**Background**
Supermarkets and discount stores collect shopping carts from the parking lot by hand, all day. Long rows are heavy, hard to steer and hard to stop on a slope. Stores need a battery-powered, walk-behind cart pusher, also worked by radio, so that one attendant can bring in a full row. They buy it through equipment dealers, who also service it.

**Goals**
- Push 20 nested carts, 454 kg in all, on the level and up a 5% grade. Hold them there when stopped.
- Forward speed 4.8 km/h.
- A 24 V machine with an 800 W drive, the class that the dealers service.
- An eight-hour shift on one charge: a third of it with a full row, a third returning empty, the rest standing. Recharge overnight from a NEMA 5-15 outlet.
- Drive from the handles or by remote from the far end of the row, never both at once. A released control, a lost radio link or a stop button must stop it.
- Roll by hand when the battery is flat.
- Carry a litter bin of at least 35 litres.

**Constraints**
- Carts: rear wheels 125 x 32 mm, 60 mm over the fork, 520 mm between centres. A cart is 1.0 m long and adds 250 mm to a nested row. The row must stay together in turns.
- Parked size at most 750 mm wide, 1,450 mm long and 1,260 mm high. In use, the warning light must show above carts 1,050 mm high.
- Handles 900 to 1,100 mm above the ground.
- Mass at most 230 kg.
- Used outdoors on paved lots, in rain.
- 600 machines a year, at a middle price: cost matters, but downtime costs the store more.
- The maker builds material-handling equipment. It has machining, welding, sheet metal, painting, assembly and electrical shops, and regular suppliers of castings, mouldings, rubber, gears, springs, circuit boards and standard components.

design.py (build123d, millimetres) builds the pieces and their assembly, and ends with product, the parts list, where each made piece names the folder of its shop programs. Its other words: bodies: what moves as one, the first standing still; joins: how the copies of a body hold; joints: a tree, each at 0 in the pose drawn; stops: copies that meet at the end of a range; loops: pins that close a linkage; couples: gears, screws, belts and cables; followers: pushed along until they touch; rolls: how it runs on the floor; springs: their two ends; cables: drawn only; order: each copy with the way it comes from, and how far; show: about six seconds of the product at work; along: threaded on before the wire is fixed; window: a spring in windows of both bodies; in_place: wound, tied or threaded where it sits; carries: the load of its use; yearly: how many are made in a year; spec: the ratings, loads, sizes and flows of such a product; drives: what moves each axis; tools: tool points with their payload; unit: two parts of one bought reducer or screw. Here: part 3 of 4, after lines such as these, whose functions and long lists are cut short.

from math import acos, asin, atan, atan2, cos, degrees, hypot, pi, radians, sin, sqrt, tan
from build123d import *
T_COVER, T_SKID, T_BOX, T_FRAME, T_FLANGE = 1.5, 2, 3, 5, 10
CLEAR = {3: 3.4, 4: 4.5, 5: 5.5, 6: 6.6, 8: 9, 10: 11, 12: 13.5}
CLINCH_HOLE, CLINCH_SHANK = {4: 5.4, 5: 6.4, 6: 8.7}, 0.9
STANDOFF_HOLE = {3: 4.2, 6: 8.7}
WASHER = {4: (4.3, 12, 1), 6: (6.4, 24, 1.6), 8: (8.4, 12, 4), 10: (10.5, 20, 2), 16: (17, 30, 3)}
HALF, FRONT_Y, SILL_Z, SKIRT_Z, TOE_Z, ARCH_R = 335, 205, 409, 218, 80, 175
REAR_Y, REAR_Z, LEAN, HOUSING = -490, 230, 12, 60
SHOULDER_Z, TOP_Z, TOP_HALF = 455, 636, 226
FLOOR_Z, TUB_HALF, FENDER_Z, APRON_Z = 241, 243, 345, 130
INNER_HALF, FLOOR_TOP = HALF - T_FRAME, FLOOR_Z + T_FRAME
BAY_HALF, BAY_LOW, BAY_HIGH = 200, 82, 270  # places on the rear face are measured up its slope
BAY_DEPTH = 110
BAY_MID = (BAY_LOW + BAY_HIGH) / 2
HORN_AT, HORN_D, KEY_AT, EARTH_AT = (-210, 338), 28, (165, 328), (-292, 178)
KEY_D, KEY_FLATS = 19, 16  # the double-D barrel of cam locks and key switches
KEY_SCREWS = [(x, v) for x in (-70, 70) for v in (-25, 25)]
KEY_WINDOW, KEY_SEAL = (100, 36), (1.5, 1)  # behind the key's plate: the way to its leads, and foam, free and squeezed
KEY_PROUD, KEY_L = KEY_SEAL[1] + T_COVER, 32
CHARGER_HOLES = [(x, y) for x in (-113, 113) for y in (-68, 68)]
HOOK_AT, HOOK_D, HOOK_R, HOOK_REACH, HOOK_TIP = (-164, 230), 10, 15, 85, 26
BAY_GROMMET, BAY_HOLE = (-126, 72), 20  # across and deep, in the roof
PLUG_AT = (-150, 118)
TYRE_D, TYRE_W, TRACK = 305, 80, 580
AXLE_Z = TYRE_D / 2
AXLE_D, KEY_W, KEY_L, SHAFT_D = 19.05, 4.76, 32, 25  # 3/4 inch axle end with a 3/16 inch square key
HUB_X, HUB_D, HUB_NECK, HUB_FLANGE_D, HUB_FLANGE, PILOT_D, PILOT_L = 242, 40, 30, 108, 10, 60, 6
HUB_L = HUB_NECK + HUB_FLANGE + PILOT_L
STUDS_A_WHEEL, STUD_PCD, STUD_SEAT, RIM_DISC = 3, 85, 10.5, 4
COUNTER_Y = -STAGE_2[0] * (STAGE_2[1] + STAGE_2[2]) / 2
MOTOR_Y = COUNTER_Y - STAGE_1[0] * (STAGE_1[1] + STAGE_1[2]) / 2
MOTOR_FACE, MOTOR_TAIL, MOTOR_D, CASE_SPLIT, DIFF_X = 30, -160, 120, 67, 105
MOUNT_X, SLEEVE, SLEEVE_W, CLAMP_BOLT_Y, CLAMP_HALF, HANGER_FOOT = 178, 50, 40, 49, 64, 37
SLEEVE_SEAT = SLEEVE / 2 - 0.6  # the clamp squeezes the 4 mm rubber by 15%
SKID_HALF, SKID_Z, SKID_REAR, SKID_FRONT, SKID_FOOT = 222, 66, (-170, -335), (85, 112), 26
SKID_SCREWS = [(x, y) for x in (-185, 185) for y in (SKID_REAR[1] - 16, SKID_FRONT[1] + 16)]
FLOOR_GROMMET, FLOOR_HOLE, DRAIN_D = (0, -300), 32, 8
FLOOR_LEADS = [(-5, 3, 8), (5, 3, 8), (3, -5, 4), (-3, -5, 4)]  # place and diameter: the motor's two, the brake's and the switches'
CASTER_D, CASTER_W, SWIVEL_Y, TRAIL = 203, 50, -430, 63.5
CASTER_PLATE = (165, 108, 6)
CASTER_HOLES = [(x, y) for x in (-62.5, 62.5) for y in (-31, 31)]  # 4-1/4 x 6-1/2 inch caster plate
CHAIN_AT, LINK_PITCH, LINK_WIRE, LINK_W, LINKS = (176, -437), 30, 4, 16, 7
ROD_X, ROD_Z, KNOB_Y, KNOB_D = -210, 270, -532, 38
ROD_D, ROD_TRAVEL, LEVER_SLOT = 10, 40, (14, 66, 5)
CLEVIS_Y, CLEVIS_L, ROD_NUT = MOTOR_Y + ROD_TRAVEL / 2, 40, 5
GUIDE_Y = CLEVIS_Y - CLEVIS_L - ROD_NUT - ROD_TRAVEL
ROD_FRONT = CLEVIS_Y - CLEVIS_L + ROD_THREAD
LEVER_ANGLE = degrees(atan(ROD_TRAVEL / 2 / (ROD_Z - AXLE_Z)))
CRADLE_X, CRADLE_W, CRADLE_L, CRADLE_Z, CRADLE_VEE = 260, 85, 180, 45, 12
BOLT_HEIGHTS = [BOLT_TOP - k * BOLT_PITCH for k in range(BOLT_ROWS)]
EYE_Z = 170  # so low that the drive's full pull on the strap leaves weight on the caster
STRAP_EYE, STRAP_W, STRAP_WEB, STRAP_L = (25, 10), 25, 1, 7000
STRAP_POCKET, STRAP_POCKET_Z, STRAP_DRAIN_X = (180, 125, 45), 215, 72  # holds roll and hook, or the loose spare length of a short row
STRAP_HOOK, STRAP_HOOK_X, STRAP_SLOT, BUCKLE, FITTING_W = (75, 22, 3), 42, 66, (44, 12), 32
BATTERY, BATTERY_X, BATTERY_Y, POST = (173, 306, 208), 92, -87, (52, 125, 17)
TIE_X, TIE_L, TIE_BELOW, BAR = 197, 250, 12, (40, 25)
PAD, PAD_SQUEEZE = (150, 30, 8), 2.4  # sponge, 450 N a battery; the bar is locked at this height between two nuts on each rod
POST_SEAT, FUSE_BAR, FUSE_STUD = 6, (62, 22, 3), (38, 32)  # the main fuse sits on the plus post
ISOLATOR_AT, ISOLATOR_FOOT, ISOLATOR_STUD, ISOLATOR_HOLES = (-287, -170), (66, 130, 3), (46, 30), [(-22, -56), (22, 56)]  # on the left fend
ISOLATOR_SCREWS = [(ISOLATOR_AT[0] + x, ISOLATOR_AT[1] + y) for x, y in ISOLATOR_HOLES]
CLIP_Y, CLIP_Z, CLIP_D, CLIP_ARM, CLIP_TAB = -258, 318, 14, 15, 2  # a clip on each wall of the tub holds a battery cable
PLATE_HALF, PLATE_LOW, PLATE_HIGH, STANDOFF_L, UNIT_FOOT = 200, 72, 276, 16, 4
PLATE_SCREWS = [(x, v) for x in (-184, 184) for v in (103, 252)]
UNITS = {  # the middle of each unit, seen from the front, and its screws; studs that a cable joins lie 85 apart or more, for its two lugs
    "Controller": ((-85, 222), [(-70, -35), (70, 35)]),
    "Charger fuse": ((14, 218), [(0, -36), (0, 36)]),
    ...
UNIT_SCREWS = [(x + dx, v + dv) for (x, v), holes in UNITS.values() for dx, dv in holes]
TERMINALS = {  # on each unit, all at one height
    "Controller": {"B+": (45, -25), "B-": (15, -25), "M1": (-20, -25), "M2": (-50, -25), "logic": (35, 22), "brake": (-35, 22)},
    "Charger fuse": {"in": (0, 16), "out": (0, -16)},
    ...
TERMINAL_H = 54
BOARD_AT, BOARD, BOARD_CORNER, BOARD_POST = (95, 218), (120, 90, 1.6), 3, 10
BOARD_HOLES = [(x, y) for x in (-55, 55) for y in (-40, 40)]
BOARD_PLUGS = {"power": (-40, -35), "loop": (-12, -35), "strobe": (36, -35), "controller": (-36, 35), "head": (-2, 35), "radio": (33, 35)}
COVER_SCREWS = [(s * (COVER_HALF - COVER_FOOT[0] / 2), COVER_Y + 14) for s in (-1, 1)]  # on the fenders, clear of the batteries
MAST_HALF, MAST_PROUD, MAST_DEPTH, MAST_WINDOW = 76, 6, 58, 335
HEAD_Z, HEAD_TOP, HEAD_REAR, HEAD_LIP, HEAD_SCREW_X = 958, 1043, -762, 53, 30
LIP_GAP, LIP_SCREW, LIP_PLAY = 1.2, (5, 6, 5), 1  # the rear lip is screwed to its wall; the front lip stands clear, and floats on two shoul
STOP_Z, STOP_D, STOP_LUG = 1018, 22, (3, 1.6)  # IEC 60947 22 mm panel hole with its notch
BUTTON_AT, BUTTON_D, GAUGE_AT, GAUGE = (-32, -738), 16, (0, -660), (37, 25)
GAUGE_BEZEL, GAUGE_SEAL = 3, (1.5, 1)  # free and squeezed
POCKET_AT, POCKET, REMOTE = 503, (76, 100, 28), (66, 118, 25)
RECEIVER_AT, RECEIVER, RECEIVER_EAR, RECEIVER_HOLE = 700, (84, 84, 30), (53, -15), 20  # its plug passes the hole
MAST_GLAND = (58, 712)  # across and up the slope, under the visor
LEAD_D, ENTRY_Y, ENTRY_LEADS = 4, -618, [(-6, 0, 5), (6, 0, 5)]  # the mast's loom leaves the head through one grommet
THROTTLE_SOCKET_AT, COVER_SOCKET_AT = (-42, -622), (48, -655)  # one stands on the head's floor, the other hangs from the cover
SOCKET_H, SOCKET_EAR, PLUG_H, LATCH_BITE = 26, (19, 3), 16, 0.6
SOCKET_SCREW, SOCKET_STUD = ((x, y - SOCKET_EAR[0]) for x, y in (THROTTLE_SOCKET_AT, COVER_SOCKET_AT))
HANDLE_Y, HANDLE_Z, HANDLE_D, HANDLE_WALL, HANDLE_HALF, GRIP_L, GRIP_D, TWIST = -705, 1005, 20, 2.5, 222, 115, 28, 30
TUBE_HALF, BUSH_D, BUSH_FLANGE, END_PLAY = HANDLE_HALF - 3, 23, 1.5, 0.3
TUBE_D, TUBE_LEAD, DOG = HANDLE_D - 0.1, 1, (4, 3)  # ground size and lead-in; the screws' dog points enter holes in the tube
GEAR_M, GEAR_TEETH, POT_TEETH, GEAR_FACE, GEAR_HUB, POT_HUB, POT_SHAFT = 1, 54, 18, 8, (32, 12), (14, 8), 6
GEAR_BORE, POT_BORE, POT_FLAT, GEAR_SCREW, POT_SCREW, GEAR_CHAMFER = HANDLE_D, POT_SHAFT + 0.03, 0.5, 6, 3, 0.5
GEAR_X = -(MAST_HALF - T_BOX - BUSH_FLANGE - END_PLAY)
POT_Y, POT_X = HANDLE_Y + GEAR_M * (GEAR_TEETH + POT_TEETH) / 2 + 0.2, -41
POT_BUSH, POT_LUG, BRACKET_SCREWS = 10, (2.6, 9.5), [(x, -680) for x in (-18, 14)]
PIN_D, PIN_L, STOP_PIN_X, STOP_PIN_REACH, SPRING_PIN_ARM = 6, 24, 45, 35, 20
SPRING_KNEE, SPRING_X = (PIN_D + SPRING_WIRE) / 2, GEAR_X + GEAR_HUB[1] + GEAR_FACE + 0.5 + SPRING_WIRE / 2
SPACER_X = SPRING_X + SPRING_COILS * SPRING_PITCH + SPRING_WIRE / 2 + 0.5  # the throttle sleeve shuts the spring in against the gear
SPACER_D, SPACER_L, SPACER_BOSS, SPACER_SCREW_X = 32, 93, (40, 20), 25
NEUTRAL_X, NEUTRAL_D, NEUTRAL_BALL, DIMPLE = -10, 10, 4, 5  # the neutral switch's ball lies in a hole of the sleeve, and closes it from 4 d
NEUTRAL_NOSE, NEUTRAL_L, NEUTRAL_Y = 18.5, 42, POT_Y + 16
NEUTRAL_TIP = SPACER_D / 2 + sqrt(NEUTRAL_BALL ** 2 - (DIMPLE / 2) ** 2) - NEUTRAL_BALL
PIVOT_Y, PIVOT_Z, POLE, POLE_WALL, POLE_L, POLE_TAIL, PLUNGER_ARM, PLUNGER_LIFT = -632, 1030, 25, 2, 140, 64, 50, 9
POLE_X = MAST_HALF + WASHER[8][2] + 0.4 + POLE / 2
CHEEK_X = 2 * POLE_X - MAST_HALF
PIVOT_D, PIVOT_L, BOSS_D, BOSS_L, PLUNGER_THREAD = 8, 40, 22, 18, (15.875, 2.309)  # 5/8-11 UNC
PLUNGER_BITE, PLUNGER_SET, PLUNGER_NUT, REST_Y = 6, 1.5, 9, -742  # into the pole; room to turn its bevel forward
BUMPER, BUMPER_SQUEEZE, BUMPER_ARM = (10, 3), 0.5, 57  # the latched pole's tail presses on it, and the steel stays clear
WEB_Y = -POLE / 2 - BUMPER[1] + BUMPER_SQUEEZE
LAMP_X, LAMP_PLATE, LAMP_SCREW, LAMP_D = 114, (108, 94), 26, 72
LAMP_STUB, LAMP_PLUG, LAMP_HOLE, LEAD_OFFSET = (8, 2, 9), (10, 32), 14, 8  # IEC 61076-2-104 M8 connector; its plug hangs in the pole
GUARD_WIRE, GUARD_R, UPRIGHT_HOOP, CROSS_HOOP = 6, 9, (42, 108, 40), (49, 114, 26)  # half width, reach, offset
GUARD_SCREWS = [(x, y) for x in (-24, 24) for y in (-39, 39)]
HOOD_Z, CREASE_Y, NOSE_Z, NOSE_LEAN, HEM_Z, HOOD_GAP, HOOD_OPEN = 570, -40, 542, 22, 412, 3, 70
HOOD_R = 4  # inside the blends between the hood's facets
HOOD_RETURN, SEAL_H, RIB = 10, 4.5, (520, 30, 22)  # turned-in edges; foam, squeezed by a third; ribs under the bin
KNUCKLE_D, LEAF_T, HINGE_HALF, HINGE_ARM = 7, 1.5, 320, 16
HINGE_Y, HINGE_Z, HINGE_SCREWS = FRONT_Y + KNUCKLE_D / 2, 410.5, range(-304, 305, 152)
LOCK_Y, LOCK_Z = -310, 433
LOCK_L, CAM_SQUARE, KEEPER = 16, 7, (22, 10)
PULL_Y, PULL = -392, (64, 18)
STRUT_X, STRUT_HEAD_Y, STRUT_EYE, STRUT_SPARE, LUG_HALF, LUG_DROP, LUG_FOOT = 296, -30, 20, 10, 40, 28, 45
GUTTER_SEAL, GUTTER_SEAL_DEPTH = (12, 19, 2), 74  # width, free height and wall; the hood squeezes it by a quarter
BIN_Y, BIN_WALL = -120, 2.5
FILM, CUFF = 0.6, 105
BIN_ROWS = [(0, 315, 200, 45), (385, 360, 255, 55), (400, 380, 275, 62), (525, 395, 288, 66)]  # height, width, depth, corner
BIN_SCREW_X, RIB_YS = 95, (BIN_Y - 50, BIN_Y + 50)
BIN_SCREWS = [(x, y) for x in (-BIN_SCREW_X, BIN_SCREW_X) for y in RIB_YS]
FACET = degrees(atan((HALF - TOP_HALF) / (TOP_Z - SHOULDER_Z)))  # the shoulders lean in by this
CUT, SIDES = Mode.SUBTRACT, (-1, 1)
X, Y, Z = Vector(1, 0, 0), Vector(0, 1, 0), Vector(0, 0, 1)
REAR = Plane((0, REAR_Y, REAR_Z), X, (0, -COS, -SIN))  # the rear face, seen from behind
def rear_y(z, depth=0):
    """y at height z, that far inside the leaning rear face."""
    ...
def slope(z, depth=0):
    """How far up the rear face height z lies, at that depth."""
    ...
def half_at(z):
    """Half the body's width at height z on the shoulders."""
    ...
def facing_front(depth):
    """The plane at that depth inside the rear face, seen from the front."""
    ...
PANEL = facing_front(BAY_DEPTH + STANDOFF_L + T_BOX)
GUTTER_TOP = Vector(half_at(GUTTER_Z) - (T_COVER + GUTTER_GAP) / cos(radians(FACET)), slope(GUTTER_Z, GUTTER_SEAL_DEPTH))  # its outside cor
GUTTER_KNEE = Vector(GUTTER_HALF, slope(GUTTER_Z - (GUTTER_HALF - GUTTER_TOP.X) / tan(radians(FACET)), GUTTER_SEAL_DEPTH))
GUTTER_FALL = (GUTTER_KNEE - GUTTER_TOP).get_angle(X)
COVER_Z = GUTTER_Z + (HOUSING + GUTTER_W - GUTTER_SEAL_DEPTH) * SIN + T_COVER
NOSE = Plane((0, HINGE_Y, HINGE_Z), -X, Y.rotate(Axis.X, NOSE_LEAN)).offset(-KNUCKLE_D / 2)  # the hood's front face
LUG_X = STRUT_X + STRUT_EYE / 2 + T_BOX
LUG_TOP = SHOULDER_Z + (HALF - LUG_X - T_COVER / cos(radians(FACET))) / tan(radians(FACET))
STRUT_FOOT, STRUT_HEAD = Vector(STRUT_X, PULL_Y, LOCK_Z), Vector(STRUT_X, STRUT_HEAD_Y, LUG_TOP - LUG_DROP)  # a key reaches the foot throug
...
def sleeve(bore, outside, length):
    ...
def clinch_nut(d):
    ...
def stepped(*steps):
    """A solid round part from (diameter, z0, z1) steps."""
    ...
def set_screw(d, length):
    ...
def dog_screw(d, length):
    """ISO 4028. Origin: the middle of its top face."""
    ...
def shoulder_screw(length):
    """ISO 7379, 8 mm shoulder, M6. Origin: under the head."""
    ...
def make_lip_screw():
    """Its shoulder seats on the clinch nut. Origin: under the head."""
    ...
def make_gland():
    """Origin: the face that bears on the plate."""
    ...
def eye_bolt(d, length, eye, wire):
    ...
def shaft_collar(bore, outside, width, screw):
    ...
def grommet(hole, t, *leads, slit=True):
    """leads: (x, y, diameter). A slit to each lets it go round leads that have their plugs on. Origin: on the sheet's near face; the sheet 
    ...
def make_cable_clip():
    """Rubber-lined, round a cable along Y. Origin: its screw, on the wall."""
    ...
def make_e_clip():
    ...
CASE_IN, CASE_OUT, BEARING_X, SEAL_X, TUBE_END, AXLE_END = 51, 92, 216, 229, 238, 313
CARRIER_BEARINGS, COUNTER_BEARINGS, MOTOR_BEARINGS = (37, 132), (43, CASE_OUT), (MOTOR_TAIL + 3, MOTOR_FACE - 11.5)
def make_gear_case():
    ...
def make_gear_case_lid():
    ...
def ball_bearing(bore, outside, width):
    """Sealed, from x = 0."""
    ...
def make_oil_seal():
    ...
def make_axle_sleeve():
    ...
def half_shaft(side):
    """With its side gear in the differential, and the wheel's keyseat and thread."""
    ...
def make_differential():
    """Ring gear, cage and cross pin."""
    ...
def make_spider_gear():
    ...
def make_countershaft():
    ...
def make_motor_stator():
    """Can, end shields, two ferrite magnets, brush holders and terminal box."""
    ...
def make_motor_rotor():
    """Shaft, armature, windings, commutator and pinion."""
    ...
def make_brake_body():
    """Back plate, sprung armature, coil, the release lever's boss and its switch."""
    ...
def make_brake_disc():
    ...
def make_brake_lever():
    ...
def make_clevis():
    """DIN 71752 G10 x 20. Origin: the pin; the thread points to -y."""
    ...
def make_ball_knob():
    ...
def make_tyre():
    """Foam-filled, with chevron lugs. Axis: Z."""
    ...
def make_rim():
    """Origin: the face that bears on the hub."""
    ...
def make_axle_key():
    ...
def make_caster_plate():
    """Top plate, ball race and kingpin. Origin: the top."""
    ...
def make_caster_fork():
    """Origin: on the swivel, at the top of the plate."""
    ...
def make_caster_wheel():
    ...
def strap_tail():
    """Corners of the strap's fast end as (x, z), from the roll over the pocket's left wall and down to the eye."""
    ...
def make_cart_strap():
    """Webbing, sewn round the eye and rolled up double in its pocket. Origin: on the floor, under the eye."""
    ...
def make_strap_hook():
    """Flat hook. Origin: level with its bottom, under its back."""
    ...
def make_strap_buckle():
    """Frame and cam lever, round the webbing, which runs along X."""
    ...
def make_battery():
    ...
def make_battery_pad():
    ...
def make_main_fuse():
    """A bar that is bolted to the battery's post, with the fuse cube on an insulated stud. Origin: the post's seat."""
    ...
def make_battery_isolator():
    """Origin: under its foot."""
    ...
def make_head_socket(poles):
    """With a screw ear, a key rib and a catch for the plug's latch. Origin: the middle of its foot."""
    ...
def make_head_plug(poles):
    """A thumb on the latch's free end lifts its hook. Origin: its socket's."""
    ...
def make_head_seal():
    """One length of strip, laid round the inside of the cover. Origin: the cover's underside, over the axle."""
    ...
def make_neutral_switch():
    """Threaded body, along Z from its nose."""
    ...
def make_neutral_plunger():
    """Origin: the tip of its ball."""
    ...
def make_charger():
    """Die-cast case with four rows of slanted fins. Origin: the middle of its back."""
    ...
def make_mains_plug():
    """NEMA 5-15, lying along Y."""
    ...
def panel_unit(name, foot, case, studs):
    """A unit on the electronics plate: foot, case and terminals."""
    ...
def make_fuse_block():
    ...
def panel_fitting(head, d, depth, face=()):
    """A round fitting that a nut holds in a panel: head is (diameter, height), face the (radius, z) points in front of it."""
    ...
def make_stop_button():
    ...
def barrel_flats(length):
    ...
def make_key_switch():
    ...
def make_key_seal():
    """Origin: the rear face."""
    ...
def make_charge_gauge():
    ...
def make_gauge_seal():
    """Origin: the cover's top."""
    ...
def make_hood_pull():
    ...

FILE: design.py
def make_receiver():
    w, h, depth = RECEIVER
    ears = [(s * RECEIVER_EAR[0], RECEIVER_EAR[1]) for s in (-1, 1)]
    with BuildPart() as box:
        block(w, h, 0, depth, r=6)
        chamfer(box.edges().group_by(Axis.Z)[-1], 3)
        block(2 * RECEIVER_EAR[0] + 14, 20, 0, UNIT_FOOT, (0, RECEIVER_EAR[1]), r=5)
        boss(RECEIVER_HOLE - 0.6, -T_BOX - 3, 0, (0, RECEIVER_EAR[1]))  # its lead's gland shuts the hole
        boss(CLEAR[3], 0, UNIT_FOOT, *ears, mode=CUT)
    return box.part


def make_remote():
    w, h, depth = REMOTE
    with BuildPart() as remote:
        block(w, h, 0, depth, r=6)
        fillet(remote.edges().group_by(Axis.Z)[-1], 3)
        block(w - 14, h - 36, depth - 1.5, depth, (0, 10), r=4, mode=CUT)
        boss(18, depth - 1.5, depth - 0.3, *[(x, y) for x in (-13, 13) for y in (-15, 10, 35)])
        boss(4, depth - 1.5, depth - 0.5, (0, 23))
    return remote.part


def make_potentiometer():
    """Origin: its face on the bracket."""
    with BuildPart() as pot:
        boss(24, -14, 0)
        boss(POT_BUSH, 0, 8)
        boss(POT_LUG[0], 0, 1.5, (0, -POT_LUG[1]))
        boss(POT_SHAFT + 0.04, -6, 8, mode=CUT)
        boss(12.2, -8.1, -5.9, mode=CUT)
        block(14, 6, -12, -8, (0, 14))
    return pot.part


def make_potentiometer_shaft():
    """The pinion's set screw bears on its flat."""
    with BuildPart() as shaft:
        boss(12, -8, -6)
        boss(POT_SHAFT, -6, 26)
        block(POT_SHAFT, 2 * POT_FLAT, 14, 26, (0, POT_SHAFT / 2), mode=CUT)
    return shaft.part


def make_grip():
    """Origin: its open end."""
    r, bore = GRIP_D / 2, HANDLE_D / 2 - 0.25
    with BuildPart() as grip:
        round_part([(bore, 0), (r + 1.5, 0), (r + 1.5, 4), (r, 5), (r, GRIP_L - 2), (r - 2, GRIP_L), (0, GRIP_L), (0, GRIP_L - 3), (bore, GRIP_L - 3)])
    return grip.part


def make_throttle_bush():
    """Origin: under the flange, which the gear or the collar holds against the wall."""
    bore, seat = TUBE_D / 2 + 0.12, BUSH_D / 2 + 0.04
    with BuildPart() as bush:
        round_part([(bore, 0.4 - BUSH_FLANGE), (bore + 0.4, -BUSH_FLANGE), (15, -BUSH_FLANGE), (15, 0), (seat, 0), (seat, T_BOX), (seat - 0.4, T_BOX + 0.4), (bore + 0.4, T_BOX + 0.4), (bore, T_BOX)])
    return bush.part


def make_strobe_base():
    with BuildPart() as base:
        round_part([(0, 0), (LAMP_D / 2, 0), (LAMP_D / 2, 22), (LAMP_D / 2 - 1, 26), (14, 26), (14, 70), (0, 70)])
        boss(4, 0, 10, (0, -LAMP_SCREW), (0, LAMP_SCREW), mode=CUT)
        boss(LAMP_STUB[0], -LAMP_STUB[2], 0, (POLE_X - LAMP_X, 0))  # its connector
    return base.part


def make_strobe_lens():
    r, low, high = LAMP_D / 2 - 1.5, 26, 102
    with BuildPart() as lens:
        with BuildSketch(Plane.XZ) as section:
            Polygon((r, low), (r - 2, high), (0, high), (0, high - 2), (r - 4, high - 2), (r - 2, low), align=None)
            fillet([v for v in section.vertices() if v.X > 1 and v.Y == high], 16)
            fillet([v for v in section.vertices() if v.X > 1 and v.Y == high - 2], 14)
            with Locations(*[(r - 2 * (z - low) / (high - low) - 1.2, z) for z in range(low + 6, high - 18, 7)]):  # Fresnel ribs
                RegularPolygon(2.2, 4, mode=Mode.ADD)
        revolve(axis=Axis.Z)
    return lens.part


def make_strobe_plug():
    """Moulded on the lead, with a coupling nut. Along Z from its mouth."""
    (d, length), (thread_d, start, end) = LAMP_PLUG, LAMP_STUB
    with BuildPart() as shell:
        round_part([(0, 0), (d / 2, 0), (d / 2, length - 10), (LEAD_D / 2 + 1, length), (0, length)])
        boss(thread_d, 0, end - start + 1, mode=CUT)
    return shell.part


def make_pole_bumper():
    d, height = BUMPER
    with BuildPart() as bumper:
        round_part([(0, 0), (d / 2, 0), (0.42 * d, -height), (0, -height)])
    return bumper.part


def make_plunger_body():
    """Origin: on the cheek that carries its boss."""
    end = BOSS_L + PLUNGER_NUT + 2
    with BuildPart() as body:
        boss(PLUNGER_THREAD[0], PLUNGER_SET, end)
        boss(PIVOT_D, 0, end, mode=CUT)
        boss(11.2, 6, 10 + PLUNGER_LIFT, mode=CUT)
    return body.part


def make_plunger_pin():
    """The rising pole's tail pushes it back by the bevel on +x, and it snaps into the hole."""
    r, nose, knob = PIVOT_D / 2 - 0.05, POLE_X + POLE / 2 - PLUNGER_BITE - CHEEK_X - T_FRAME, BOSS_L + PLUNGER_NUT + 2.5
    with BuildPart() as pin:
        round_part([(0, nose), (r, nose), (r, 6), (5.5, 6), (5.5, 10), (r, 10), (r, knob), (8, knob), (8, knob + 6), (12, knob + 9), (12, knob + 15), (9, knob + 18), (0, knob + 18)])
        with BuildSketch(Plane.XZ):
            Polygon((-3, nose), (5, nose), (5, nose + 8), align=None)
        extrude(amount=PIVOT_D, both=True, mode=CUT)
    return pin.part


# ---------------------------------------------------------------- bought: hood fittings and bin

def hinge_leaf(fixed):
    """Continuous hinge along X: the leaf points to +y and lies on z = -knuckle radius; the fixed leaf holds the pin."""
    r, count = KNUCKLE_D / 2, 16
    pitch = 2 * HINGE_HALF / count
    with BuildPart() as leaf:
        block(2 * HINGE_HALF, HINGE_ARM + 4, -r, LEAF_T - r, (0, HINGE_ARM / 2 + 6))
        for k in range(0, count, 2):
            start = k * pitch - HINGE_HALF
            barrel(KNUCKLE_D, start, start + pitch - 0.2)
            block(pitch - 0.2, 5, -r, LEAF_T - r, (start + pitch / 2 - 0.1, 2.5))
        barrel(3.9 if fixed else 4, -HINGE_HALF, HINGE_HALF, mode=Mode.ADD if fixed else CUT)
        boss(CLEAR[5] + 0.5, -r, 0, *[(x, HINGE_ARM) for x in HINGE_SCREWS], mode=CUT)
    return leaf.part


def strut_eye():
    barrel(15, 0.2 - STRUT_EYE / 2, STRUT_EYE / 2 - 0.2)
    boss(8, 0, 22)
    barrel(PIVOT_D + 0.25, -STRUT_EYE, STRUT_EYE, mode=CUT)


def make_strut_cylinder():
    """Along Z from its eye."""
    end = STRUT_SHUT - 22 - STRUT_SPARE
    with BuildPart() as cylinder:
        strut_eye()
        boss(18, 18, end)
        boss(15, 24, 32 + STRUT_SPARE + STRUT_STROKE, mode=CUT)
        boss(8.05, 24, end, mode=CUT)
    return cylinder.part


def make_strut_rod():
    end = STRUT_SHUT - 24 - STRUT_SPARE
    with BuildPart() as rod:
        strut_eye()
        boss(8, 20, end)
        boss(14.9, end - 8, end)
    return rod.part

def make_lock_body():
    with BuildPart() as body:
        round_part([(6.05, -LOCK_L + 1), (KEY_D / 2, -LOCK_L + 1), (KEY_D / 2, 0), (11.5, 0), (11.5, 2), (10, 3.5), (7.55, 3.5), (7.55, 1), (6.05, 1)])
        barrel_flats(LOCK_L)
    return body.part


def make_lock_plug():
    with BuildPart() as plug:
        boss(15, 1.05, 3.5)
        boss(12, -LOCK_L, 1.05)
        block(CAM_SQUARE, CAM_SQUARE, -LOCK_L - T_SKID + 0.2, -LOCK_L)
        boss(4, -LOCK_L - T_SKID, -LOCK_L + 8, mode=CUT)
        block(2, 8, -4, 3.5, mode=CUT)
    return plug.part


def make_hood_seal():
    with BuildPart() as strip:
        Box(T_FRAME, FRONT_Y - 5 - rear_y(HEM_Z, HOUSING + HOOD_GAP), SEAL_H, align=(Align.CENTER, Align.MAX, Align.MIN))
    return strip.part


def make_gutter_seal():
    """One hollow length, stuck under the hood's top and shoulders, as it sits on the gutter. Origin: the machine's."""
    (width, _, wall), bite, down = GUTTER_SEAL, 0.6, GUTTER_KNEE - GUTTER_TOP
    with BuildPart() as seal:
        for inset, mode in ((0, Mode.ADD), (wall, CUT)):
            foot = GUTTER_TOP + Vector(tan(radians(GUTTER_FALL) / 2), 1) * (inset - bite)
            outlines = []
            for depth in (GUTTER_SEAL_DEPTH + s * (width / 2 - inset) for s in SIDES):
                back = [(half_at(z) - (T_COVER + inset) / cos(radians(FACET)), slope(z, depth)) for z in (HOOD_Z - T_COVER - inset, HEM_Z)]
                right = [*back, tuple(foot + down * 1.4)[:2], tuple(foot)[:2]]
                with BuildSketch(facing_front(depth)) as outline:
                    Polygon(*[(-x, v) for x, v in right], *right[::-1], align=None)
                    fillet(outline.vertices().group_by(Axis.Y)[-1], HOOD_R + 0.5 - inset)
                outlines.append(outline.sketch)
            loft(outlines, ruled=True, mode=mode)
        split(bisect_by=Plane.XY.offset(SHOULDER_Z + 2))
    return seal.part


def tapered(rows, grow=0.0, mode=Mode.ADD, ruled=True):
    """Body through (height, width, depth, corner) rows, grown all round."""
    outlines = []
    for z, w, h, r in rows:
        with BuildSketch(Plane.XY.offset(z)) as outline:
            RectangleRounded(w + 2 * grow, h + 2 * grow, r + grow)
        outlines.append(outline.sketch)
    loft(outlines, ruled=ruled, mode=mode)


def make_bin():
    with BuildPart() as tub:
        tapered(BIN_ROWS)
        tapered([(BIN_WALL, *BIN_ROWS[0][1:]), *BIN_ROWS[1:]], -BIN_WALL, CUT)
        boss(CLEAR[6] + 1, 0, BIN_WALL, *[(x, y - BIN_Y) for x, y in BIN_SCREWS], mode=CUT)
    return tub.part


def make_bin_liner():
    """The bag, with its cuff turned down over the rim. Origin: the bin's."""
    rim, *size = BIN_ROWS[-1]
    cuff = [(rim - CUFF, size[0] + 6, size[1] + 6, size[2] + 3), (rim - 20, *size)]
    bag = lambda floor: [(floor, *BIN_ROWS[0][1:]), BIN_ROWS[1], (rim + FILM, *size)]
    with BuildPart() as liner:
        tapered([*cuff, (rim + FILM, *size)], FILM)
        tapered([*cuff, (rim, *size)], mode=CUT)
        tapered(bag(10), -BIN_WALL - 2)
        tapered(bag(10 + FILM), -BIN_WALL - 2 - FILM, CUT)
    return liner.part


def make_bin_lid():
    """Low dome with a skirt. Origin: where it lies on the liner."""
    w, h, r = BIN_ROWS[-1][1:]
    dome = [(2, w, h, r), (20, w - 50, h - 44, r), (35, w - 130, h - 110, r - 6), (44, w - 230, h - 186, r - 26)]
    with BuildPart() as lid:
        tapered([(-9, w, h, r), dome[0]], 2.6)
        tapered(dome, 2.6, ruled=False)
        tapered([(-9, w, h, r), (0, w, h, r)], FILM + 0.2, CUT)
        tapered([(z - 2, *size) for z, *size in dome], -4, CUT, ruled=False)
    return lid.part


# ---------------------------------------------------------------- places

def at(point, z_dir=Z, x_dir=None):
    """A place whose z points that way."""
    z_dir = Vector(z_dir)
    return Plane(point, x_dir or (Y if abs(z_dir.X) > 0.9 else X), z_dir).location


def on_rear(x, v, depth=0):
    return REAR.from_local_coords((x, v, -depth))


def on_panel(x, v, height=0):
    return PANEL.from_local_coords((x, v, height))


OUT, IN = REAR.z_dir, -REAR.z_dir  # out of the rear face, and into it
AXLE, MOTOR, COUNTER = (Pos(0, y, AXLE_Z) for y in (0, MOTOR_Y, COUNTER_Y))
HUBS = [at((s * HUB_X, 0, AXLE_Z), s * X, Z) for s in SIDES]
STUDS = [hub * place for hub in HUBS for place in PolarLocations(STUD_PCD / 2, STUDS_A_WHEEL).local_locations]
CLAMP_BOLTS = [(s * MOUNT_X, y) for s in SIDES for y in (-CLAMP_BOLT_Y, CLAMP_BOLT_Y)]
CRADLE_Y = FRONT_Y + T_FLANGE
CRADLE_BOLTS = [(s * CRADLE_X, z) for s in SIDES for z in BOLT_HEIGHTS[::2]]
BATTERY_Z = FLOOR_TOP + T_SKID
BATTERIES = [Pos(s * BATTERY_X, BATTERY_Y, BATTERY_Z) * Rot(0, 0, 90 - 90 * s) for s in SIDES]
BATTERY_TOP = BATTERY_Z + BATTERY[2]
BAR_Z = BATTERY_TOP + PAD[2] - PAD_SQUEEZE
MAIN_FUSE = Pos(BATTERY_X + POST[0], BATTERY_Y - POST[1], BATTERY_TOP + POST_SEAT)
CLIPS = [at((s * (TUB_HALF - T_FRAME), CLIP_Y, CLIP_Z - CLIP_ARM), -s * X, Z) for s in SIDES]
BAY = at(on_rear(0, BAY_MID, BAY_DEPTH + T_BOX), OUT)
CHARGER = at(on_rear(0, BAY_MID, BAY_DEPTH), OUT)
PLUG = at(on_rear(*PLUG_AT, 30), OUT)
BOARD_PLACE = PANEL.location * Pos(*BOARD_AT, BOARD_POST - T_BOX)
MAST_FRONT = facing_front(MAST_DEPTH).location
HANDLE = Vector(0, HANDLE_Y, HANDLE_Z)
GEAR = at(HANDLE + X * GEAR_X, X, Y)
PINION = at((GEAR_X + GEAR_HUB[1] - POT_HUB[1], POT_Y, HANDLE_Z), X, Y)
SPRING = at(HANDLE + X * SPRING_X, X, -Z)
SPACER = at(HANDLE + X * SPACER_X, X, Y)
NEUTRAL = at(HANDLE + X * NEUTRAL_X, Y)
THROTTLE_SOCKET, COVER_SOCKET = Pos(*THROTTLE_SOCKET_AT, HEAD_Z + T_BOX), at((*COVER_SOCKET_AT, HEAD_TOP - T_COVER), -Z, -X)
COLLAR = at(HANDLE - X * (GEAR_X + 14), X, Y)
POT = at((POT_X, POT_Y, HANDLE_Z), -X, Y) * Rot(0, 0, 180)
PIVOT = Vector(POLE_X, PIVOT_Y, PIVOT_Z)
LAMP = at((LAMP_X, PIVOT_Y - POLE_L - T_FRAME, PIVOT_Z), -Y)
GLAND_PLATES = [at(on_rear(*MAST_GLAND, MAST_DEPTH), IN), at(PIVOT + Y * POLE_TAIL, Y)]
KEY_PLACE = at(on_rear(*KEY_AT), OUT)
STRAP = Pos(0, FRONT_Y + STRAP_EYE[0] / 2 + STRAP_EYE[1] + 1, 0)
BUCKLE_RUN = [Vector(x, 0, z) for x, z in strap_tail()[-2:]]
PLUNGER = at((CHEEK_X + T_FRAME, PIVOT_Y, PIVOT_Z - PLUNGER_ARM), X)
LEAVES = [at((0, HINGE_Y, HINGE_Z), Y), at((0, HINGE_Y, HINGE_Z), NOSE.z_dir, -X)]
LOCK = at((-HALF, LOCK_Y, LOCK_Z), -X, -Y)
STRUT_WAY = (STRUT_HEAD - STRUT_FOOT).normalized()
CLEVIS = Vector(ROD_X, CLEVIS_Y, ROD_Z)
ROD_COLLAR = at((ROD_X, GUIDE_Y - T_FRAME, ROD_Z), -Y)
CHAIN_TOP = FLOOR_Z - 18
CHAIN = [at((*CHAIN_AT, CHAIN_TOP - (k + 0.5) * LINK_PITCH), (X, Y)[k % 2], Z) for k in range(LINKS)]
CHAIN.append(at((*CHAIN_AT, CHAIN_TOP - LINKS * LINK_PITCH - LINK_WIRE / 2), Y) * Rot(0, 0, 5) * Pos((LINK_PITCH - LINK_WIRE) / 2, 0, 0))  # the last link trails on the ground
BIN_RIM = HOOD_Z + BIN_ROWS[-1][0]

if __name__ == "__main__":
    side_plate, cradle_flange, hanger, clamp = make_side_plate(), make_cradle_flange(), make_axle_hanger(), make_axle_clamp()
    cradle, cheek, hub, rim, tyre, key = make_cradle(), make_cradle_cheek(), make_hub(), make_rim(), make_tyre(), make_axle_key()
    axle_sleeve, spider_gear, oil_seal, battery = make_axle_sleeve(), make_spider_gear(), make_oil_seal(), make_battery()
    bearing_6005, bearing_6007, bearing_6001, bearing_6202 = ball_bearing(25, 47, 12), ball_bearing(35, 62, 14), ball_bearing(12, 28, 8), ball_bearing(15, 35, 11)
    grip, bush, upright_hoop, hoop = make_grip(), make_throttle_bush(), make_upright_hoop(), make_cross_hoop()
    gland, gland_plate, lip_screw = make_gland(), make_gland_plate(), make_lip_screw()
    rib, axle_seat, cable_clip, pad = make_hood_rib(), make_axle_seat(), make_cable_clip(), make_battery_pad()
    pull, seal, link = make_hood_pull(), make_hood_seal(), ring_of_wire(LINK_PITCH + 2 * LINK_WIRE, LINK_W, LINK_WIRE)
    m3, m4_short, m4, m4_long, m5, m6 = (button_screw(d, length) for d, length in ((3, 8), (4, 8), (4, 10), (4, 12), (5, 8), (6, 12)))
    m5_set, m10, m12, stud = set_screw(5, 6), hexagon_bolt(10, 20), hexagon_bolt(12, 30), stepped((16, -4, 0), (STUD_SEAT + 0.06, 0, 9), (10, 9, 28))
    tray, dog, spring_pin, fine_nut, post_nut = make_battery_tray(), dog_screw(GEAR_SCREW, 10), stepped((PIN_D, 0, PIN_L)), plain_nut(POT_BUSH, 16, 5), plain_nut(8, 13, 6.8)
    nut = {d: lock_nut(d) for d in ACROSS_FLATS}
    washer = {d: sleeve(*sizes) for d, sizes in WASHER.items()}
    clinch = {d: clinch_nut(d) for d in CLINCH_HOLE}
    board_post, plate_post = sleeve(3, STANDOFF_HOLE[3], BOARD_POST), sleeve(6, STANDOFF_HOLE[6], STANDOFF_L)
    tie_rod, jam_nut, panel_nut, strut_screw = stepped((8, -TIE_L, 0)), plain_nut(8, 13, 4), plain_nut(KEY_D, 22, 3), shoulder_screw(STRUT_EYE)
    unit = {name: PANEL.location * Pos(*middle) for name, (middle, _) in UNITS.items()}

    assembly = Compound(children=[
        Pos(0, 0, FLOOR_Z) * make_tub(),  # Tub-1
        *[at((x, 0, 0), X) * side_plate for x in (-HALF, INNER_HALF)],  # Side plate
        at((0, FRONT_Y, 0), -Y) * make_front_plate(),  # Front plate-1
        at((0, FRONT_Y + STRAP_POCKET[2], STRAP_POCKET_Z + STRAP_POCKET[1] / 2), -Y) * make_strap_pocket(),  # Strap pocket-1
        *[place * cradle_flange for place in (at((0, FRONT_Y, 0), Y, -X), at((0, CRADLE_Y, 0), -Y))],  # Cradle flange
        *[at((s * MOUNT_X - T_FLANGE / 2, 0, AXLE_Z + SLEEVE_SEAT + T_FLANGE), X) * hanger for s in SIDES],  # Axle hanger
        *[Pos(s * MOUNT_X, 0, AXLE_Z + SLEEVE_SEAT) * axle_seat for s in SIDES],  # Axle seat
        *[Pos(s * BATTERY_X, BATTERY_Y, FLOOR_TOP) * tray for s in SIDES],  # Battery tray
        Pos(ROD_X, GUIDE_Y, FLOOR_TOP) * make_rod_guide(),  # Rod guide-1
        at((STRUT_X - STRUT_EYE / 2 - T_FLANGE, PULL_Y, FENDER_Z), X) * make_fender_lug(),  # Fender lug-1
        at((-INNER_HALF, LOCK_Y + T_FRAME / 2, SILL_Z), -Y) * make_lock_keeper(),  # Lock keeper-1
        REAR.location * make_rear_panel(),  # Rear panel-1
        REAR.location * make_housing_front(),  # Housing front-1
        at(on_rear(0, GUTTER_TOP.Y, HOUSING), REAR.y_dir) * make_gutter(),  # Gutter-1
        BAY * make_charger_bay(),  # Charger bay-1
        at(on_rear(*HOOK_AT, BAY_DEPTH), OUT) * make_cord_hook(),  # Cord hook-1
        *[BAY * at((x, y, 0), -Z) * clinch[6] for x, y in CHARGER_HOLES],  # Clinch nut M6
        *[at(on_rear(x, v, BAY_DEPTH), IN) * plate_post for x, v in PLATE_SCREWS],  # Plate standoff
        REAR.location * make_mast(),  # Mast-1
        MAST_FRONT * make_mast_front(),  # Mast front-1
        *[place * gland_plate for place in GLAND_PLATES],  # Gland plate
        at(on_rear(0, POCKET_AT, -MAST_PROUD - POCKET[2]), IN, -X) * make_remote_pocket(),  # Remote pocket-1
        Pos(0, 0, HEAD_Z) * make_head(),  # Head-1
        *[at(point - way * T_BOX, -way) * clinch[4] for point, way in head_screws()],  # Head clinch nut
        at(HANDLE + X * STOP_PIN_X, X) * make_throttle_stop(),  # Throttle stop-1
        at((MAST_HALF, REST_Y, PIVOT_Z - POLE / 2), -Y) * make_pole_rest(),  # Pole rest-1
        Pos(MAST_HALF, PIVOT_Y, PIVOT_Z) * make_pole_bracket(),  # Pole bracket-1
        PLUNGER * make_plunger_boss(),  # Plunger boss-1

        AXLE * make_gear_case(),  # Gear case-1
        AXLE * make_gear_case_lid(),  # Gear case lid-1
        *[AXLE * Pos(s * MOUNT_X, 0, 0) * axle_sleeve for s in SIDES],  # Axle sleeve
        *[AXLE * Rot(0, 0, turn) * Pos(BEARING_X, 0, 0) * bearing_6005 for turn in (180, 0)],  # Axle bearing 6005
        *[AXLE * Rot(0, 0, turn) * Pos(SEAL_X, 0, 0) * oil_seal for turn in (180, 0)],  # Oil seal
        *[AXLE * Pos(x, 0, 0) * bearing_6007 for x in CARRIER_BEARINGS],  # Differential bearing 6007
        *[COUNTER * Pos(x, 0, 0) * bearing_6001 for x in COUNTER_BEARINGS],  # Countershaft bearing 6001
        *[MOTOR * Pos(x, 0, 0) * bearing_6202 for x in MOTOR_BEARINGS],  # Motor bearing 6202
        AXLE * half_shaft(-1),  # Left half shaft-1
        AXLE * half_shaft(1),  # Right half shaft-1
        AXLE * make_differential(),  # Differential-1
        *[AXLE * at((DIFF_X, 0, 0), s * Z) * spider_gear for s in SIDES],  # Spider gear
        COUNTER * make_countershaft(),  # Countershaft-1
        MOTOR * make_motor_stator(),  # Motor stator-1
        MOTOR * make_motor_rotor(),  # Motor rotor-1
        MOTOR * make_brake_body(),  # Brake body-1
        MOTOR * make_brake_disc(),  # Brake disc-1
        MOTOR * Pos(ROD_X, 0, 0) * Rot(-LEVER_ANGLE, 0, 0) * make_brake_lever(),  # Brake lever-1
        *[Pos(s * MOUNT_X, 0, AXLE_Z - SLEEVE_SEAT - T_FRAME) * clamp for s in SIDES],  # Axle clamp
        *[at((x, y, AXLE_Z + SLEEVE_SEAT - T_FRAME), -Z) * washer[10] for x, y in CLAMP_BOLTS],  # Washer M10
        *[at((x, y, AXLE_Z + SLEEVE_SEAT - T_FRAME - WASHER[10][2]), -Z) * m10 for x, y in CLAMP_BOLTS],  # Bolt M10 with thread lock
        Pos(*FLOOR_GROMMET, FLOOR_Z) * grommet(FLOOR_HOLE, T_FRAME, *FLOOR_LEADS),  # Floor grommet-1
        Pos(0, 0, SKID_Z) * make_motor_cover(),  # Motor cover-1
        *[at((x, y, FLOOR_Z - T_SKID), -Z) * m5 for x, y in SKID_SCREWS],  # Screw M5 with thread lock

        *[place * Pos(AXLE_D / 2 - KEY_W / 2, 0, HUB_L / 2) * key for place in HUBS],  # Axle key
        *[place * hub for place in HUBS],  # Hub
        *[place * Pos(0, 0, HUB_NECK) * stud for place in STUDS],  # Wheel stud
        *[place * Pos(0, 0, HUB_L) * washer[16] for place in HUBS],  # Axle washer
        *[place * Pos(0, 0, HUB_L + WASHER[16][2]) * nut[16] for place in HUBS],  # Axle nut
        *[place * Pos(0, 0, HUB_NECK + HUB_FLANGE) * rim for place in HUBS],  # Rim
        *[at((s * TRACK / 2, 0, AXLE_Z), X) * tyre for s in SIDES],  # Tyre
        *[place * Pos(0, 0, HUB_NECK + HUB_FLANGE + RIM_DISC) * nut[10] for place in STUDS],  # Wheel nut

        Pos(0, SWIVEL_Y, FLOOR_Z) * make_caster_plate(),  # Caster plate-1
        Pos(0, SWIVEL_Y, FLOOR_Z) * make_caster_fork(),  # Caster fork-1
        Pos(0, SWIVEL_Y - TRAIL, CASTER_D / 2) * make_caster_wheel(),  # Caster wheel-1
        *[at((x, SWIVEL_Y + y, FLOOR_Z - CASTER_PLATE[2]), -Z) * m12 for x, y in CASTER_HOLES],  # Caster bolt
        *[Pos(x, SWIVEL_Y + y, FLOOR_TOP) * nut[12] for x, y in CASTER_HOLES],  # Caster nut
        at((*CHAIN_AT, FLOOR_Z), -Z) * eye_bolt(6, 15, 12, 5),  # Chain eye-1
        Pos(*CHAIN_AT, FLOOR_TOP) * nut[6],  # Chain nut-1
        *[place * link for place in CHAIN],  # Static chain link

        Pos(CLEVIS) * make_clevis(),  # Clevis-1
        at(CLEVIS + X * ROD_D, X) * stepped((14, 0, 2), (ROD_D, -20.2, 0), (8, -21.25, -20.2), (ROD_D, -23.5, -21.25)),  # Clevis pin-1
        at(CLEVIS - X * (ROD_D + 0.23), -X, -Z) * make_e_clip(),  # Clevis clip-1
        at((ROD_X, ROD_FRONT, ROD_Z), -Y) * make_brake_rod(),  # Brake rod-1
        at(CLEVIS - Y * CLEVIS_L, -Y) * plain_nut(ROD_D, 16, ROD_NUT),  # Rod nut-1
        ROD_COLLAR * shaft_collar(ROD_D, 20, 10, 5),  # Rod collar-1
        ROD_COLLAR * at((0, ROD_D / 2 + 6, 5), Y) * m5_set,  # Set screw M5 with thread lock-1
        at((ROD_X, KNOB_Y, ROD_Z), Y) * make_ball_knob(),  # Brake knob-1

        *[Pos(s * CRADLE_X, CRADLE_Y, CRADLE_Z) * cradle for s in SIDES],  # Cradle
        *[at((s * CRADLE_X + x, CRADLE_Y, CRADLE_Z), X) * cheek for s in SIDES for x in (-CRADLE_W / 2, CRADLE_W / 2 - T_BOX)],  # Cradle cheek
        *[at((x, CRADLE_Y + T_FRAME, z), Y) * washer[10] for x, z in CRADLE_BOLTS],  # Washer M10
        *[at((x, CRADLE_Y + T_FRAME + WASHER[10][2], z), Y) * m10 for x, z in CRADLE_BOLTS],  # Bolt M10 with thread lock
        at((0, FRONT_Y, EYE_Z), Y, Z) * eye_bolt(10, 20, *STRAP_EYE),  # Strap eye-1
        at((0, FRONT_Y - T_FRAME, EYE_Z), -Y) * nut[10],  # Strap eye nut-1
        STRAP * make_cart_strap(),  # Cart strap-1
        STRAP * Pos(STRAP_HOOK_X, 0, STRAP_POCKET_Z + T_SKID) * make_strap_hook(),  # Strap hook-1
        STRAP * Plane(sum(BUCKLE_RUN, Vector()) / 2, BUCKLE_RUN[1] - BUCKLE_RUN[0], (BUCKLE_RUN[1] - BUCKLE_RUN[0]).cross(Y)).location * make_strap_buckle(),  # Strap buckle-1

        CHARGER * make_charger(),  # Charger-1
        *[CHARGER * Pos(x, y, UNIT_FOOT) * m6 for x, y in CHARGER_HOLES],  # Screw M6 with thread lock
        PLUG * make_mains_plug(),  # Mains plug-1
        at(on_rear(BAY_GROMMET[0], BAY_HIGH, BAY_GROMMET[1]), REAR.y_dir) * grommet(BAY_HOLE, T_BOX, (0, 0, 15.8), slit=False),  # Bay grommet-1
        at(on_rear(*HORN_AT), OUT) * panel_fitting((36, 9), HORN_D, 28, [(14.5, 9), (13, 3), (3, 3), (3, 5)]),  # Horn-1
        at(on_rear(*HORN_AT, T_BOX), IN) * plain_nut(HORN_D, 32, 4),  # Horn nut-1
        KEY_PLACE * make_key_seal(),  # Key plate seal-1
        KEY_PLACE * Pos(0, 0, KEY_SEAL[1]) * make_key_plate(),  # Key plate-1
        *[KEY_PLACE * Pos(x, v, KEY_PROUD) * m4_short for x, v in KEY_SCREWS],  # Key plate screw with thread lock
        KEY_PLACE * Pos(0, 0, KEY_PROUD) * make_key_switch(),  # Key switch-1
        KEY_PLACE * at((0, 0, KEY_SEAL[1]), -Z) * panel_nut,  # Panel nut M19-1
        at(on_rear(*EARTH_AT), OUT) * m6,  # Earth screw-1
        at(on_rear(*EARTH_AT, T_BOX), IN) * nut[6],  # Earth nut-1

        PANEL.location * make_electronics_plate(),  # Electronics plate-1
        *[at(on_panel(x, v, -T_BOX), OUT) * clinch[4] for x, v in UNIT_SCREWS],  # Clinch nut M4
        *[BOARD_PLACE * Pos(x, y, -BOARD_POST) * board_post for x, y in BOARD_HOLES],  # Board standoff
        unit["Controller"] * panel_unit("Controller", (156, 91), (126, 82, 38), ["B+", "B-", "M1", "M2"]),  # Controller-1
        unit["Charger fuse"] * panel_unit("Charger fuse", (26, 84), (24, 54, 32), ["in", "out"]),  # Charger fuse-1
        unit["Power block"] * panel_unit("Power block", (74, 74), (66, 44, 30), ["+1", "+2", "-1", "-2"]),  # Power block-1
        unit["Contactor"] * panel_unit("Contactor", (42, 74), (42, 44, 38), ["in", "out"]),  # Contactor-1
        unit["Fuse block"] * make_fuse_block(),  # Fuse block-1
        unit["Charger relay"] * panel_unit("Charger relay", (30, 62), (30, 30, 34), []),  # Charger relay-1
        *[at(on_panel(x, v, UNIT_FOOT), IN) * m4 for x, v in UNIT_SCREWS],  # Screw M4 with nylon patch
        BOARD_PLACE * make_speed_board(),  # Speed board-1
        *[BOARD_PLACE * Pos(x, y, BOARD[2]) * m3 for x, y in BOARD_HOLES],  # Screw M3 with nylon patch
        *[at(on_panel(x, v), IN) * m6 for x, v in PLATE_SCREWS],  # Screw M6 with thread lock
        Pos(0, 0, COVER_Z) * make_electronics_cover(),  # Electronics cover-1
        *[Pos(x, y, FENDER_Z + T_COVER) * m5 for x, y in COVER_SCREWS],  # Screw M5 with thread lock

        *[place * battery for place in BATTERIES],  # Battery
        *[place * cable_clip for place in CLIPS],  # Cable clip
        *[place * Pos(0, 0, CLIP_TAB) * m5 for place in CLIPS],  # Screw M5 with thread lock
        *[Pos(s * TIE_X, BATTERY_Y, FLOOR_Z - TIE_BELOW + TIE_L) * tie_rod for s in SIDES],  # Tie rod
        *[Pos(s * TIE_X, BATTERY_Y, FLOOR_TOP) * Rot(0, 0, 30) * jam_nut for s in SIDES],  # Jam nut
        *[at((s * TIE_X, BATTERY_Y, FLOOR_Z), -Z) * nut[8] for s in SIDES],  # Lock nut M8
        Pos(0, BATTERY_Y, BAR_Z) * make_battery_bar(),  # Battery bar-1
        *[Pos(s * BATTERY_X, BATTERY_Y, BAR_Z) * pad for s in SIDES],  # Battery pad
        *[Pos(s * TIE_X, BATTERY_Y, BAR_Z) * Rot(180, 0, 30) * jam_nut for s in SIDES],  # Jam nut
        *[Pos(s * TIE_X, BATTERY_Y, BAR_Z + T_BOX) * nut[8] for s in SIDES],  # Lock nut M8
        MAIN_FUSE * make_main_fuse(),  # Main fuse-1
        MAIN_FUSE * Pos(0, 0, FUSE_BAR[2]) * post_nut,  # Post nut-1
        *[Pos(s * (BATTERY_X + POST[0]), BATTERY_Y + end * POST[1], BATTERY_TOP + POST_SEAT) * post_nut for s, end in ((-1, -1), (-1, 1), (1, 1))],  # Post nut

        Pos(*ISOLATOR_AT, FENDER_Z) * make_battery_isolator(),  # Battery isolator-1
        *[Pos(x, y, FENDER_Z + ISOLATOR_FOOT[2]) * m5 for x, y in ISOLATOR_SCREWS],  # Screw M5 with thread lock

        *[at(HANDLE + X * s * (MAST_HALF - T_BOX), s * X) * bush for s in SIDES],  # Throttle bush
        Pos(HANDLE) * make_throttle_tube(),  # Throttle tube-1
        SPACER * make_throttle_sleeve(),  # Throttle sleeve-1
        Pos(HANDLE + Vector(STOP_PIN_X, 0, -STOP_PIN_REACH)) * spring_pin,  # Stop pin-1
        GEAR * make_throttle_gear(),  # Throttle gear-1
        GEAR * Pos(0, -SPRING_PIN_ARM, GEAR_HUB[1]) * spring_pin,  # Centring pin-1
        *[Pos(HANDLE + Vector(x, 0, TUBE_D / 2 + 10 - DOG[1])) * dog for x in (GEAR_X + GEAR_HUB[1] / 2, SPACER_SCREW_X)],  # Dog screw with thread lock
        COLLAR * shaft_collar(HANDLE_D, 32, 14, 5),  # Throttle collar-1
        COLLAR * at((0, TUBE_D / 2 + 6, 7), Y) * m5_set,  # Set screw M5 with thread lock-2
        *[at(HANDLE + X * s * (HANDLE_HALF - GRIP_L), s * X) * grip for s in SIDES],  # Grip
        Pos(0, 0, HEAD_Z + T_BOX) * make_throttle_bracket(),  # Throttle bracket-1
        *[Pos(x, y, HEAD_Z + T_BOX + T_SKID) * clinch[4] for x, y in BRACKET_SCREWS],  # Head clinch nut
        *[at((x, y, HEAD_Z), -Z) * m4_short for x, y in BRACKET_SCREWS],  # Short screw M4 with thread lock
        SPRING * make_centring_spring(),  # Centring spring-1
        Pos(0, ENTRY_Y, HEAD_Z) * grommet(FLOOR_HOLE, T_BOX, *ENTRY_LEADS),  # Head grommet-1
        POT * make_potentiometer(),  # Potentiometer-1
        POT * make_potentiometer_shaft(),  # Potentiometer shaft-1
        POT * Pos(0, 0, T_SKID) * fine_nut,  # Potentiometer nut-1
        PINION * make_pot_pinion(),  # Pot pinion-1
        PINION * at((0, POT_SHAFT / 2 - POT_FLAT + 4, POT_HUB[1] / 2), Y) * set_screw(3, 4),  # Set screw M3 with thread lock-1
        NEUTRAL * Pos(0, 0, NEUTRAL_NOSE) * make_neutral_switch(),  # Neutral switch-1
        NEUTRAL * Pos(0, 0, NEUTRAL_TIP) * make_neutral_plunger(),  # Neutral switch plunger-1
        *[at((NEUTRAL_X, NEUTRAL_Y - y, HANDLE_Z), way) * fine_nut for y, way in ((0, Y), (T_SKID, -Y))],  # Switch nut
        THROTTLE_SOCKET * make_head_socket(6),  # Throttle socket-1
        THROTTLE_SOCKET * make_head_plug(6),  # Throttle plug-1
        COVER_SOCKET * make_head_socket(8),  # Cover socket-1
        COVER_SOCKET * make_head_plug(8),  # Cover plug-1
        Pos(0, 0, HEAD_TOP) * make_head_cover(),  # Head cover-1
        Pos(0, 0, HEAD_TOP - T_COVER) * make_head_seal(),  # Head seal-1
        *[at(point + way * T_COVER, way) * m4_short for point, way in head_screws()[:2]],  # Short screw M4 with thread lock
        *[at(point + way * (LIP_SCREW[1] + CLINCH_SHANK - T_BOX), way) * lip_screw for point, way in head_screws()[2:]],  # Lip screw with thread lock
        Pos(*SOCKET_SCREW, HEAD_Z + T_BOX + SOCKET_EAR[1]) * m4_short,  # Short screw M4 with thread lock-5
        at((*SOCKET_STUD, HEAD_TOP), -Z) * stepped((4, 0, 12)),  # Socket stud-1
        at((*SOCKET_STUD, HEAD_TOP - T_COVER - SOCKET_EAR[1]), -Z) * nut[4],  # Socket nut-1
        at((0, HEAD_REAR, STOP_Z), -Y) * make_stop_button(),  # Emergency stop button-1
        at((0, HEAD_REAR + T_COVER, STOP_Z), Y) * plain_nut(STOP_D, 26, 4),  # Stop button nut-1
        Pos(*BUTTON_AT, HEAD_TOP) * panel_fitting((19, 2), BUTTON_D, 24, [(6, 2), (6, 4)]),  # Horn button-1
        at((*BUTTON_AT, HEAD_TOP - T_COVER), -Z) * plain_nut(BUTTON_D, 19, 3),  # Horn button nut-1
        Pos(*GAUGE_AT, HEAD_TOP + GAUGE_SEAL[1]) * make_charge_gauge(),  # Charge gauge-1
        Pos(*GAUGE_AT, HEAD_TOP) * make_gauge_seal(),  # Gauge seal-1
        MAST_FRONT * Pos(0, RECEIVER_AT) * make_receiver(),  # Receiver-1
        *[MAST_FRONT * Pos(s * RECEIVER_EAR[0], RECEIVER_AT + RECEIVER_EAR[1], UNIT_FOOT) * m3 for s in SIDES],  # Screw M3 with nylon patch
        at(on_rear(0, POCKET_AT + (REMOTE[1] - POCKET[1]) / 2 + T_COVER, REMOTE[2] + T_COVER - POCKET[2] - MAST_PROUD), OUT) * make_remote(),  # Remote-1
        *[place * Pos(0, 0, T_FRAME) * gland for place in GLAND_PLATES],  # Cable gland

        at(PIVOT, -Y) * make_pole(),  # Pole-1
        LAMP * Pos(0, 0, -T_FRAME) * make_lamp_plate(),  # Lamp plate-1
        LAMP * make_guard_foot(),  # Guard foot-1
        *[LAMP * Pos(s * UPRIGHT_HOOP[2], 0, T_BOX) * Rot(0, 0, 90) * upright_hoop for s in SIDES],  # Upright hoop
        *[LAMP * Pos(0, s * CROSS_HOOP[2], T_BOX) * hoop for s in SIDES],  # Cross hoop
        *[LAMP * at((x, y, -T_FRAME), -Z) * m4_short for x, y in GUARD_SCREWS],  # Guard screw with thread lock
        LAMP * make_strobe_base(),  # Strobe base-1
        LAMP * make_strobe_lens(),  # Strobe lens-1
        *[LAMP * at((0, s * LAMP_SCREW, -T_FRAME), -Z) * m4_long for s in SIDES],  # Strobe screw with nylon patch
        LAMP * at((POLE_X - LAMP_X, 0, -LAMP_STUB[1]), -Z) * make_strobe_plug(),  # Strobe plug-1
        at(PIVOT + Vector(0, WEB_Y, -BUMPER_ARM), -Y) * make_pole_bumper(),  # Pole bumper-1
        *[at((x, PIVOT_Y, PIVOT_Z), way) * washer[8] for x, way in ((MAST_HALF, X), (CHEEK_X, -X))],  # Pivot washer
        at((MAST_HALF + PIVOT_L, PIVOT_Y, PIVOT_Z), X) * shoulder_screw(PIVOT_L),  # Pivot screw-1
        at((MAST_HALF - T_BOX, PIVOT_Y, PIVOT_Z), -X) * nut[6],  # Lock nut M6-1
        PLUNGER * make_plunger_body(),  # Plunger body-1
        PLUNGER * make_plunger_pin(),  # Plunger pin-1
        PLUNGER * Pos(0, 0, BOSS_L) * plain_nut(PLUNGER_THREAD[0], 24, PLUNGER_NUT),  # Plunger nut-1

        Pos(0, 0, HOOD_Z) * make_hood(),  # Hood-1
        at((LUG_X, STRUT_HEAD_Y, LUG_TOP), -X, -Y) * make_hood_lug(),  # Hood lug-1
        *[at((0, y, HOOD_Z - T_COVER), -Z) * rib for y in RIB_YS],  # Hood rib
        *[at(NOSE.from_local_coords((x, HINGE_ARM, -T_COVER)), -NOSE.z_dir) * clinch[5] for x in HINGE_SCREWS],  # Clinch nut M5
        *[at((x, y, HOOD_Z - T_COVER - T_SKID), -Z) * clinch[6] for x, y in BIN_SCREWS],  # Clinch nut M6
        LEAVES[0] * hinge_leaf(True),  # Fixed hinge leaf-1
        LEAVES[1] * hinge_leaf(False),  # Hood hinge leaf-1
        *[leaf * Pos(x, HINGE_ARM, LEAF_T - KNUCKLE_D / 2) * m5 for leaf in LEAVES for x in HINGE_SCREWS],  # Hinge screw with thread lock
        *[Pos(s * (HALF - T_FRAME / 2), FRONT_Y - 5, SILL_Z) * seal for s in SIDES],  # Hood seal
        make_gutter_seal(),  # Gutter seal-1
        *[at((s * HALF, PULL_Y, LOCK_Z), s * X) * pull for s in SIDES],  # Hood pull
        LOCK * make_lock_body(),  # Lock body-1
        LOCK * make_lock_plug(),  # Lock plug-1
        LOCK * at((0, 0, -T_COVER), -Z) * panel_nut,  # Panel nut M19-2
        LOCK * Pos(0, 0, -LOCK_L - T_SKID) * make_lock_cam(),  # Lock cam-1
        LOCK * at((0, 0, -LOCK_L - T_SKID), -Z) * washer[4],  # Cam washer-1
        LOCK * at((0, 0, -LOCK_L - T_SKID - WASHER[4][2]), -Z) * m4,  # Cam screw with thread lock-1
        at(STRUT_HEAD, -STRUT_WAY) * make_strut_cylinder(),  # Strut cylinder-1
        at(STRUT_FOOT, STRUT_WAY) * make_strut_rod(),  # Strut rod-1
        *[at(eye + way * STRUT_EYE / 2, way) * strut_screw for eye, way in ((STRUT_FOOT, X), (STRUT_HEAD, -X))],  # Strut screw with thread lock
        at((LUG_X, STRUT_HEAD.Y, STRUT_HEAD.Z), X) * nut[6],  # Lock nut M6-2
        Pos(0, BIN_Y, HOOD_Z) * make_bin(),  # Bin-1
        *[Pos(x, y, HOOD_Z + BIN_WALL) * washer[6] for x, y in BIN_SCREWS],  # Bin washer
        *[Pos(x, y, HOOD_Z + BIN_WALL + WASHER[6][2]) * m6 for x, y in BIN_SCREWS],  # Bin screw with nylon patch
        Pos(0, BIN_Y, HOOD_Z) * make_bin_liner(),  # Bin liner-1
        Pos(0, BIN_Y, BIN_RIM + FILM) * make_bin_lid(),  # Bin lid-1
    ])


# ---------------------------------------------------------------- product

def copies(name, first=1, last=None):
    return [f"{name}-{k}" for k in range(first, (last or first) + 1)]


def made(name, material, finish, **more):
    return {name: {"folder": name.lower().replace(" ", "_"), "material": material, "finish": finish, **more}}


def bought(what, material, finish, grams=None, *threads, **more):
    return {"bought": what, "material": material, "finish": finish, **({"grams": grams} if grams else {}), **({"threads": list(threads)} if threads else {}), **more}


def thread(male, d, pitch, start, end):
    """Ends as points, or as places along z."""
    start, end = (list(p) if isinstance(p, tuple) else [0, 0, p] for p in (start, end))
    return {"male": male, "d": d, "pitch": pitch, "from": start, "to": end}


def put(names, way=Z, travel=40, **more):
    return {"put": [names] if isinstance(names, str) else names, "from": list(Vector(way)), "travel": travel, **more}


def led_in(names, *moves):
    """Put in along several straight moves, given from its place outward."""
    return {"put": [names] if isinstance(names, str) else names, "path": [list(Vector(move)) for move in moves]}


def group(name, first, *steps):
    return {"group": name, "steps": [{"put": [first] if isinstance(first, str) else first}, *steps]}


def hinge(name, on, moves, point, axis, **more):
    return {"name": name, "type": "hinge", "on": on, "moves": moves, "at": list(Vector(point)), "axis": list(axis), **more}


def slide(name, on, moves, point, axis, stroke, **more):
    return {**hinge(name, on, moves, point, axis, **more), "type": "slide", "range": [0, stroke]}


def cable(d, colour, *corners, ends_on="chassis", last=1):
    """A cable through its corners, each rounded to 3.2 diameters; so many last points move with the body that it ends on."""
    corners = [Vector(p) for p in corners]
    ways = [(b - a).normalized() for a, b in zip(corners, corners[1:])]
    points = [(corners[0], ways[0])]
    for corner, before, after in zip(corners[1:], ways, ways[1:]):
        reach = 3.2 * d * tan(radians(before.get_angle(after)) / 2)
        points += [(corner - before * reach, before)] * ((corner - before * reach - points[-1][0]).dot(before) > 1) + [(corner + after * reach, after)]
    points += [(corners[-1], ways[-1])] * ((corners[-1] - points[-1][0]).dot(ways[-1]) > 0.5)
    return {"d": d, "finish": f"{colour} rubber", "through": [[ends_on if k >= len(points) - last else "chassis", [round(v, 1) for v in p], [round(v, 3) for v in way]] for k, (p, way) in enumerate(points)]}


def terminal(unit, name, lift=1):
    (x, v), (dx, dv) = UNITS[unit][0], TERMINALS[unit][name]
    return on_panel(x + dx, v + dv, TERMINAL_H + lift)


def plug(name, pin=0, lift=0):
    x, y = BOARD_PLUGS[name]
    return on_panel(BOARD_AT[0] + x + pin, BOARD_AT[1] + y, BOARD_POST - T_BOX + BOARD[2] + 7 + lift)


def post(side, end):
    return Vector(side * (BATTERY_X + POST[0]), BATTERY_Y + end * POST[1], BATTERY_TOP + POST[2] + 1)
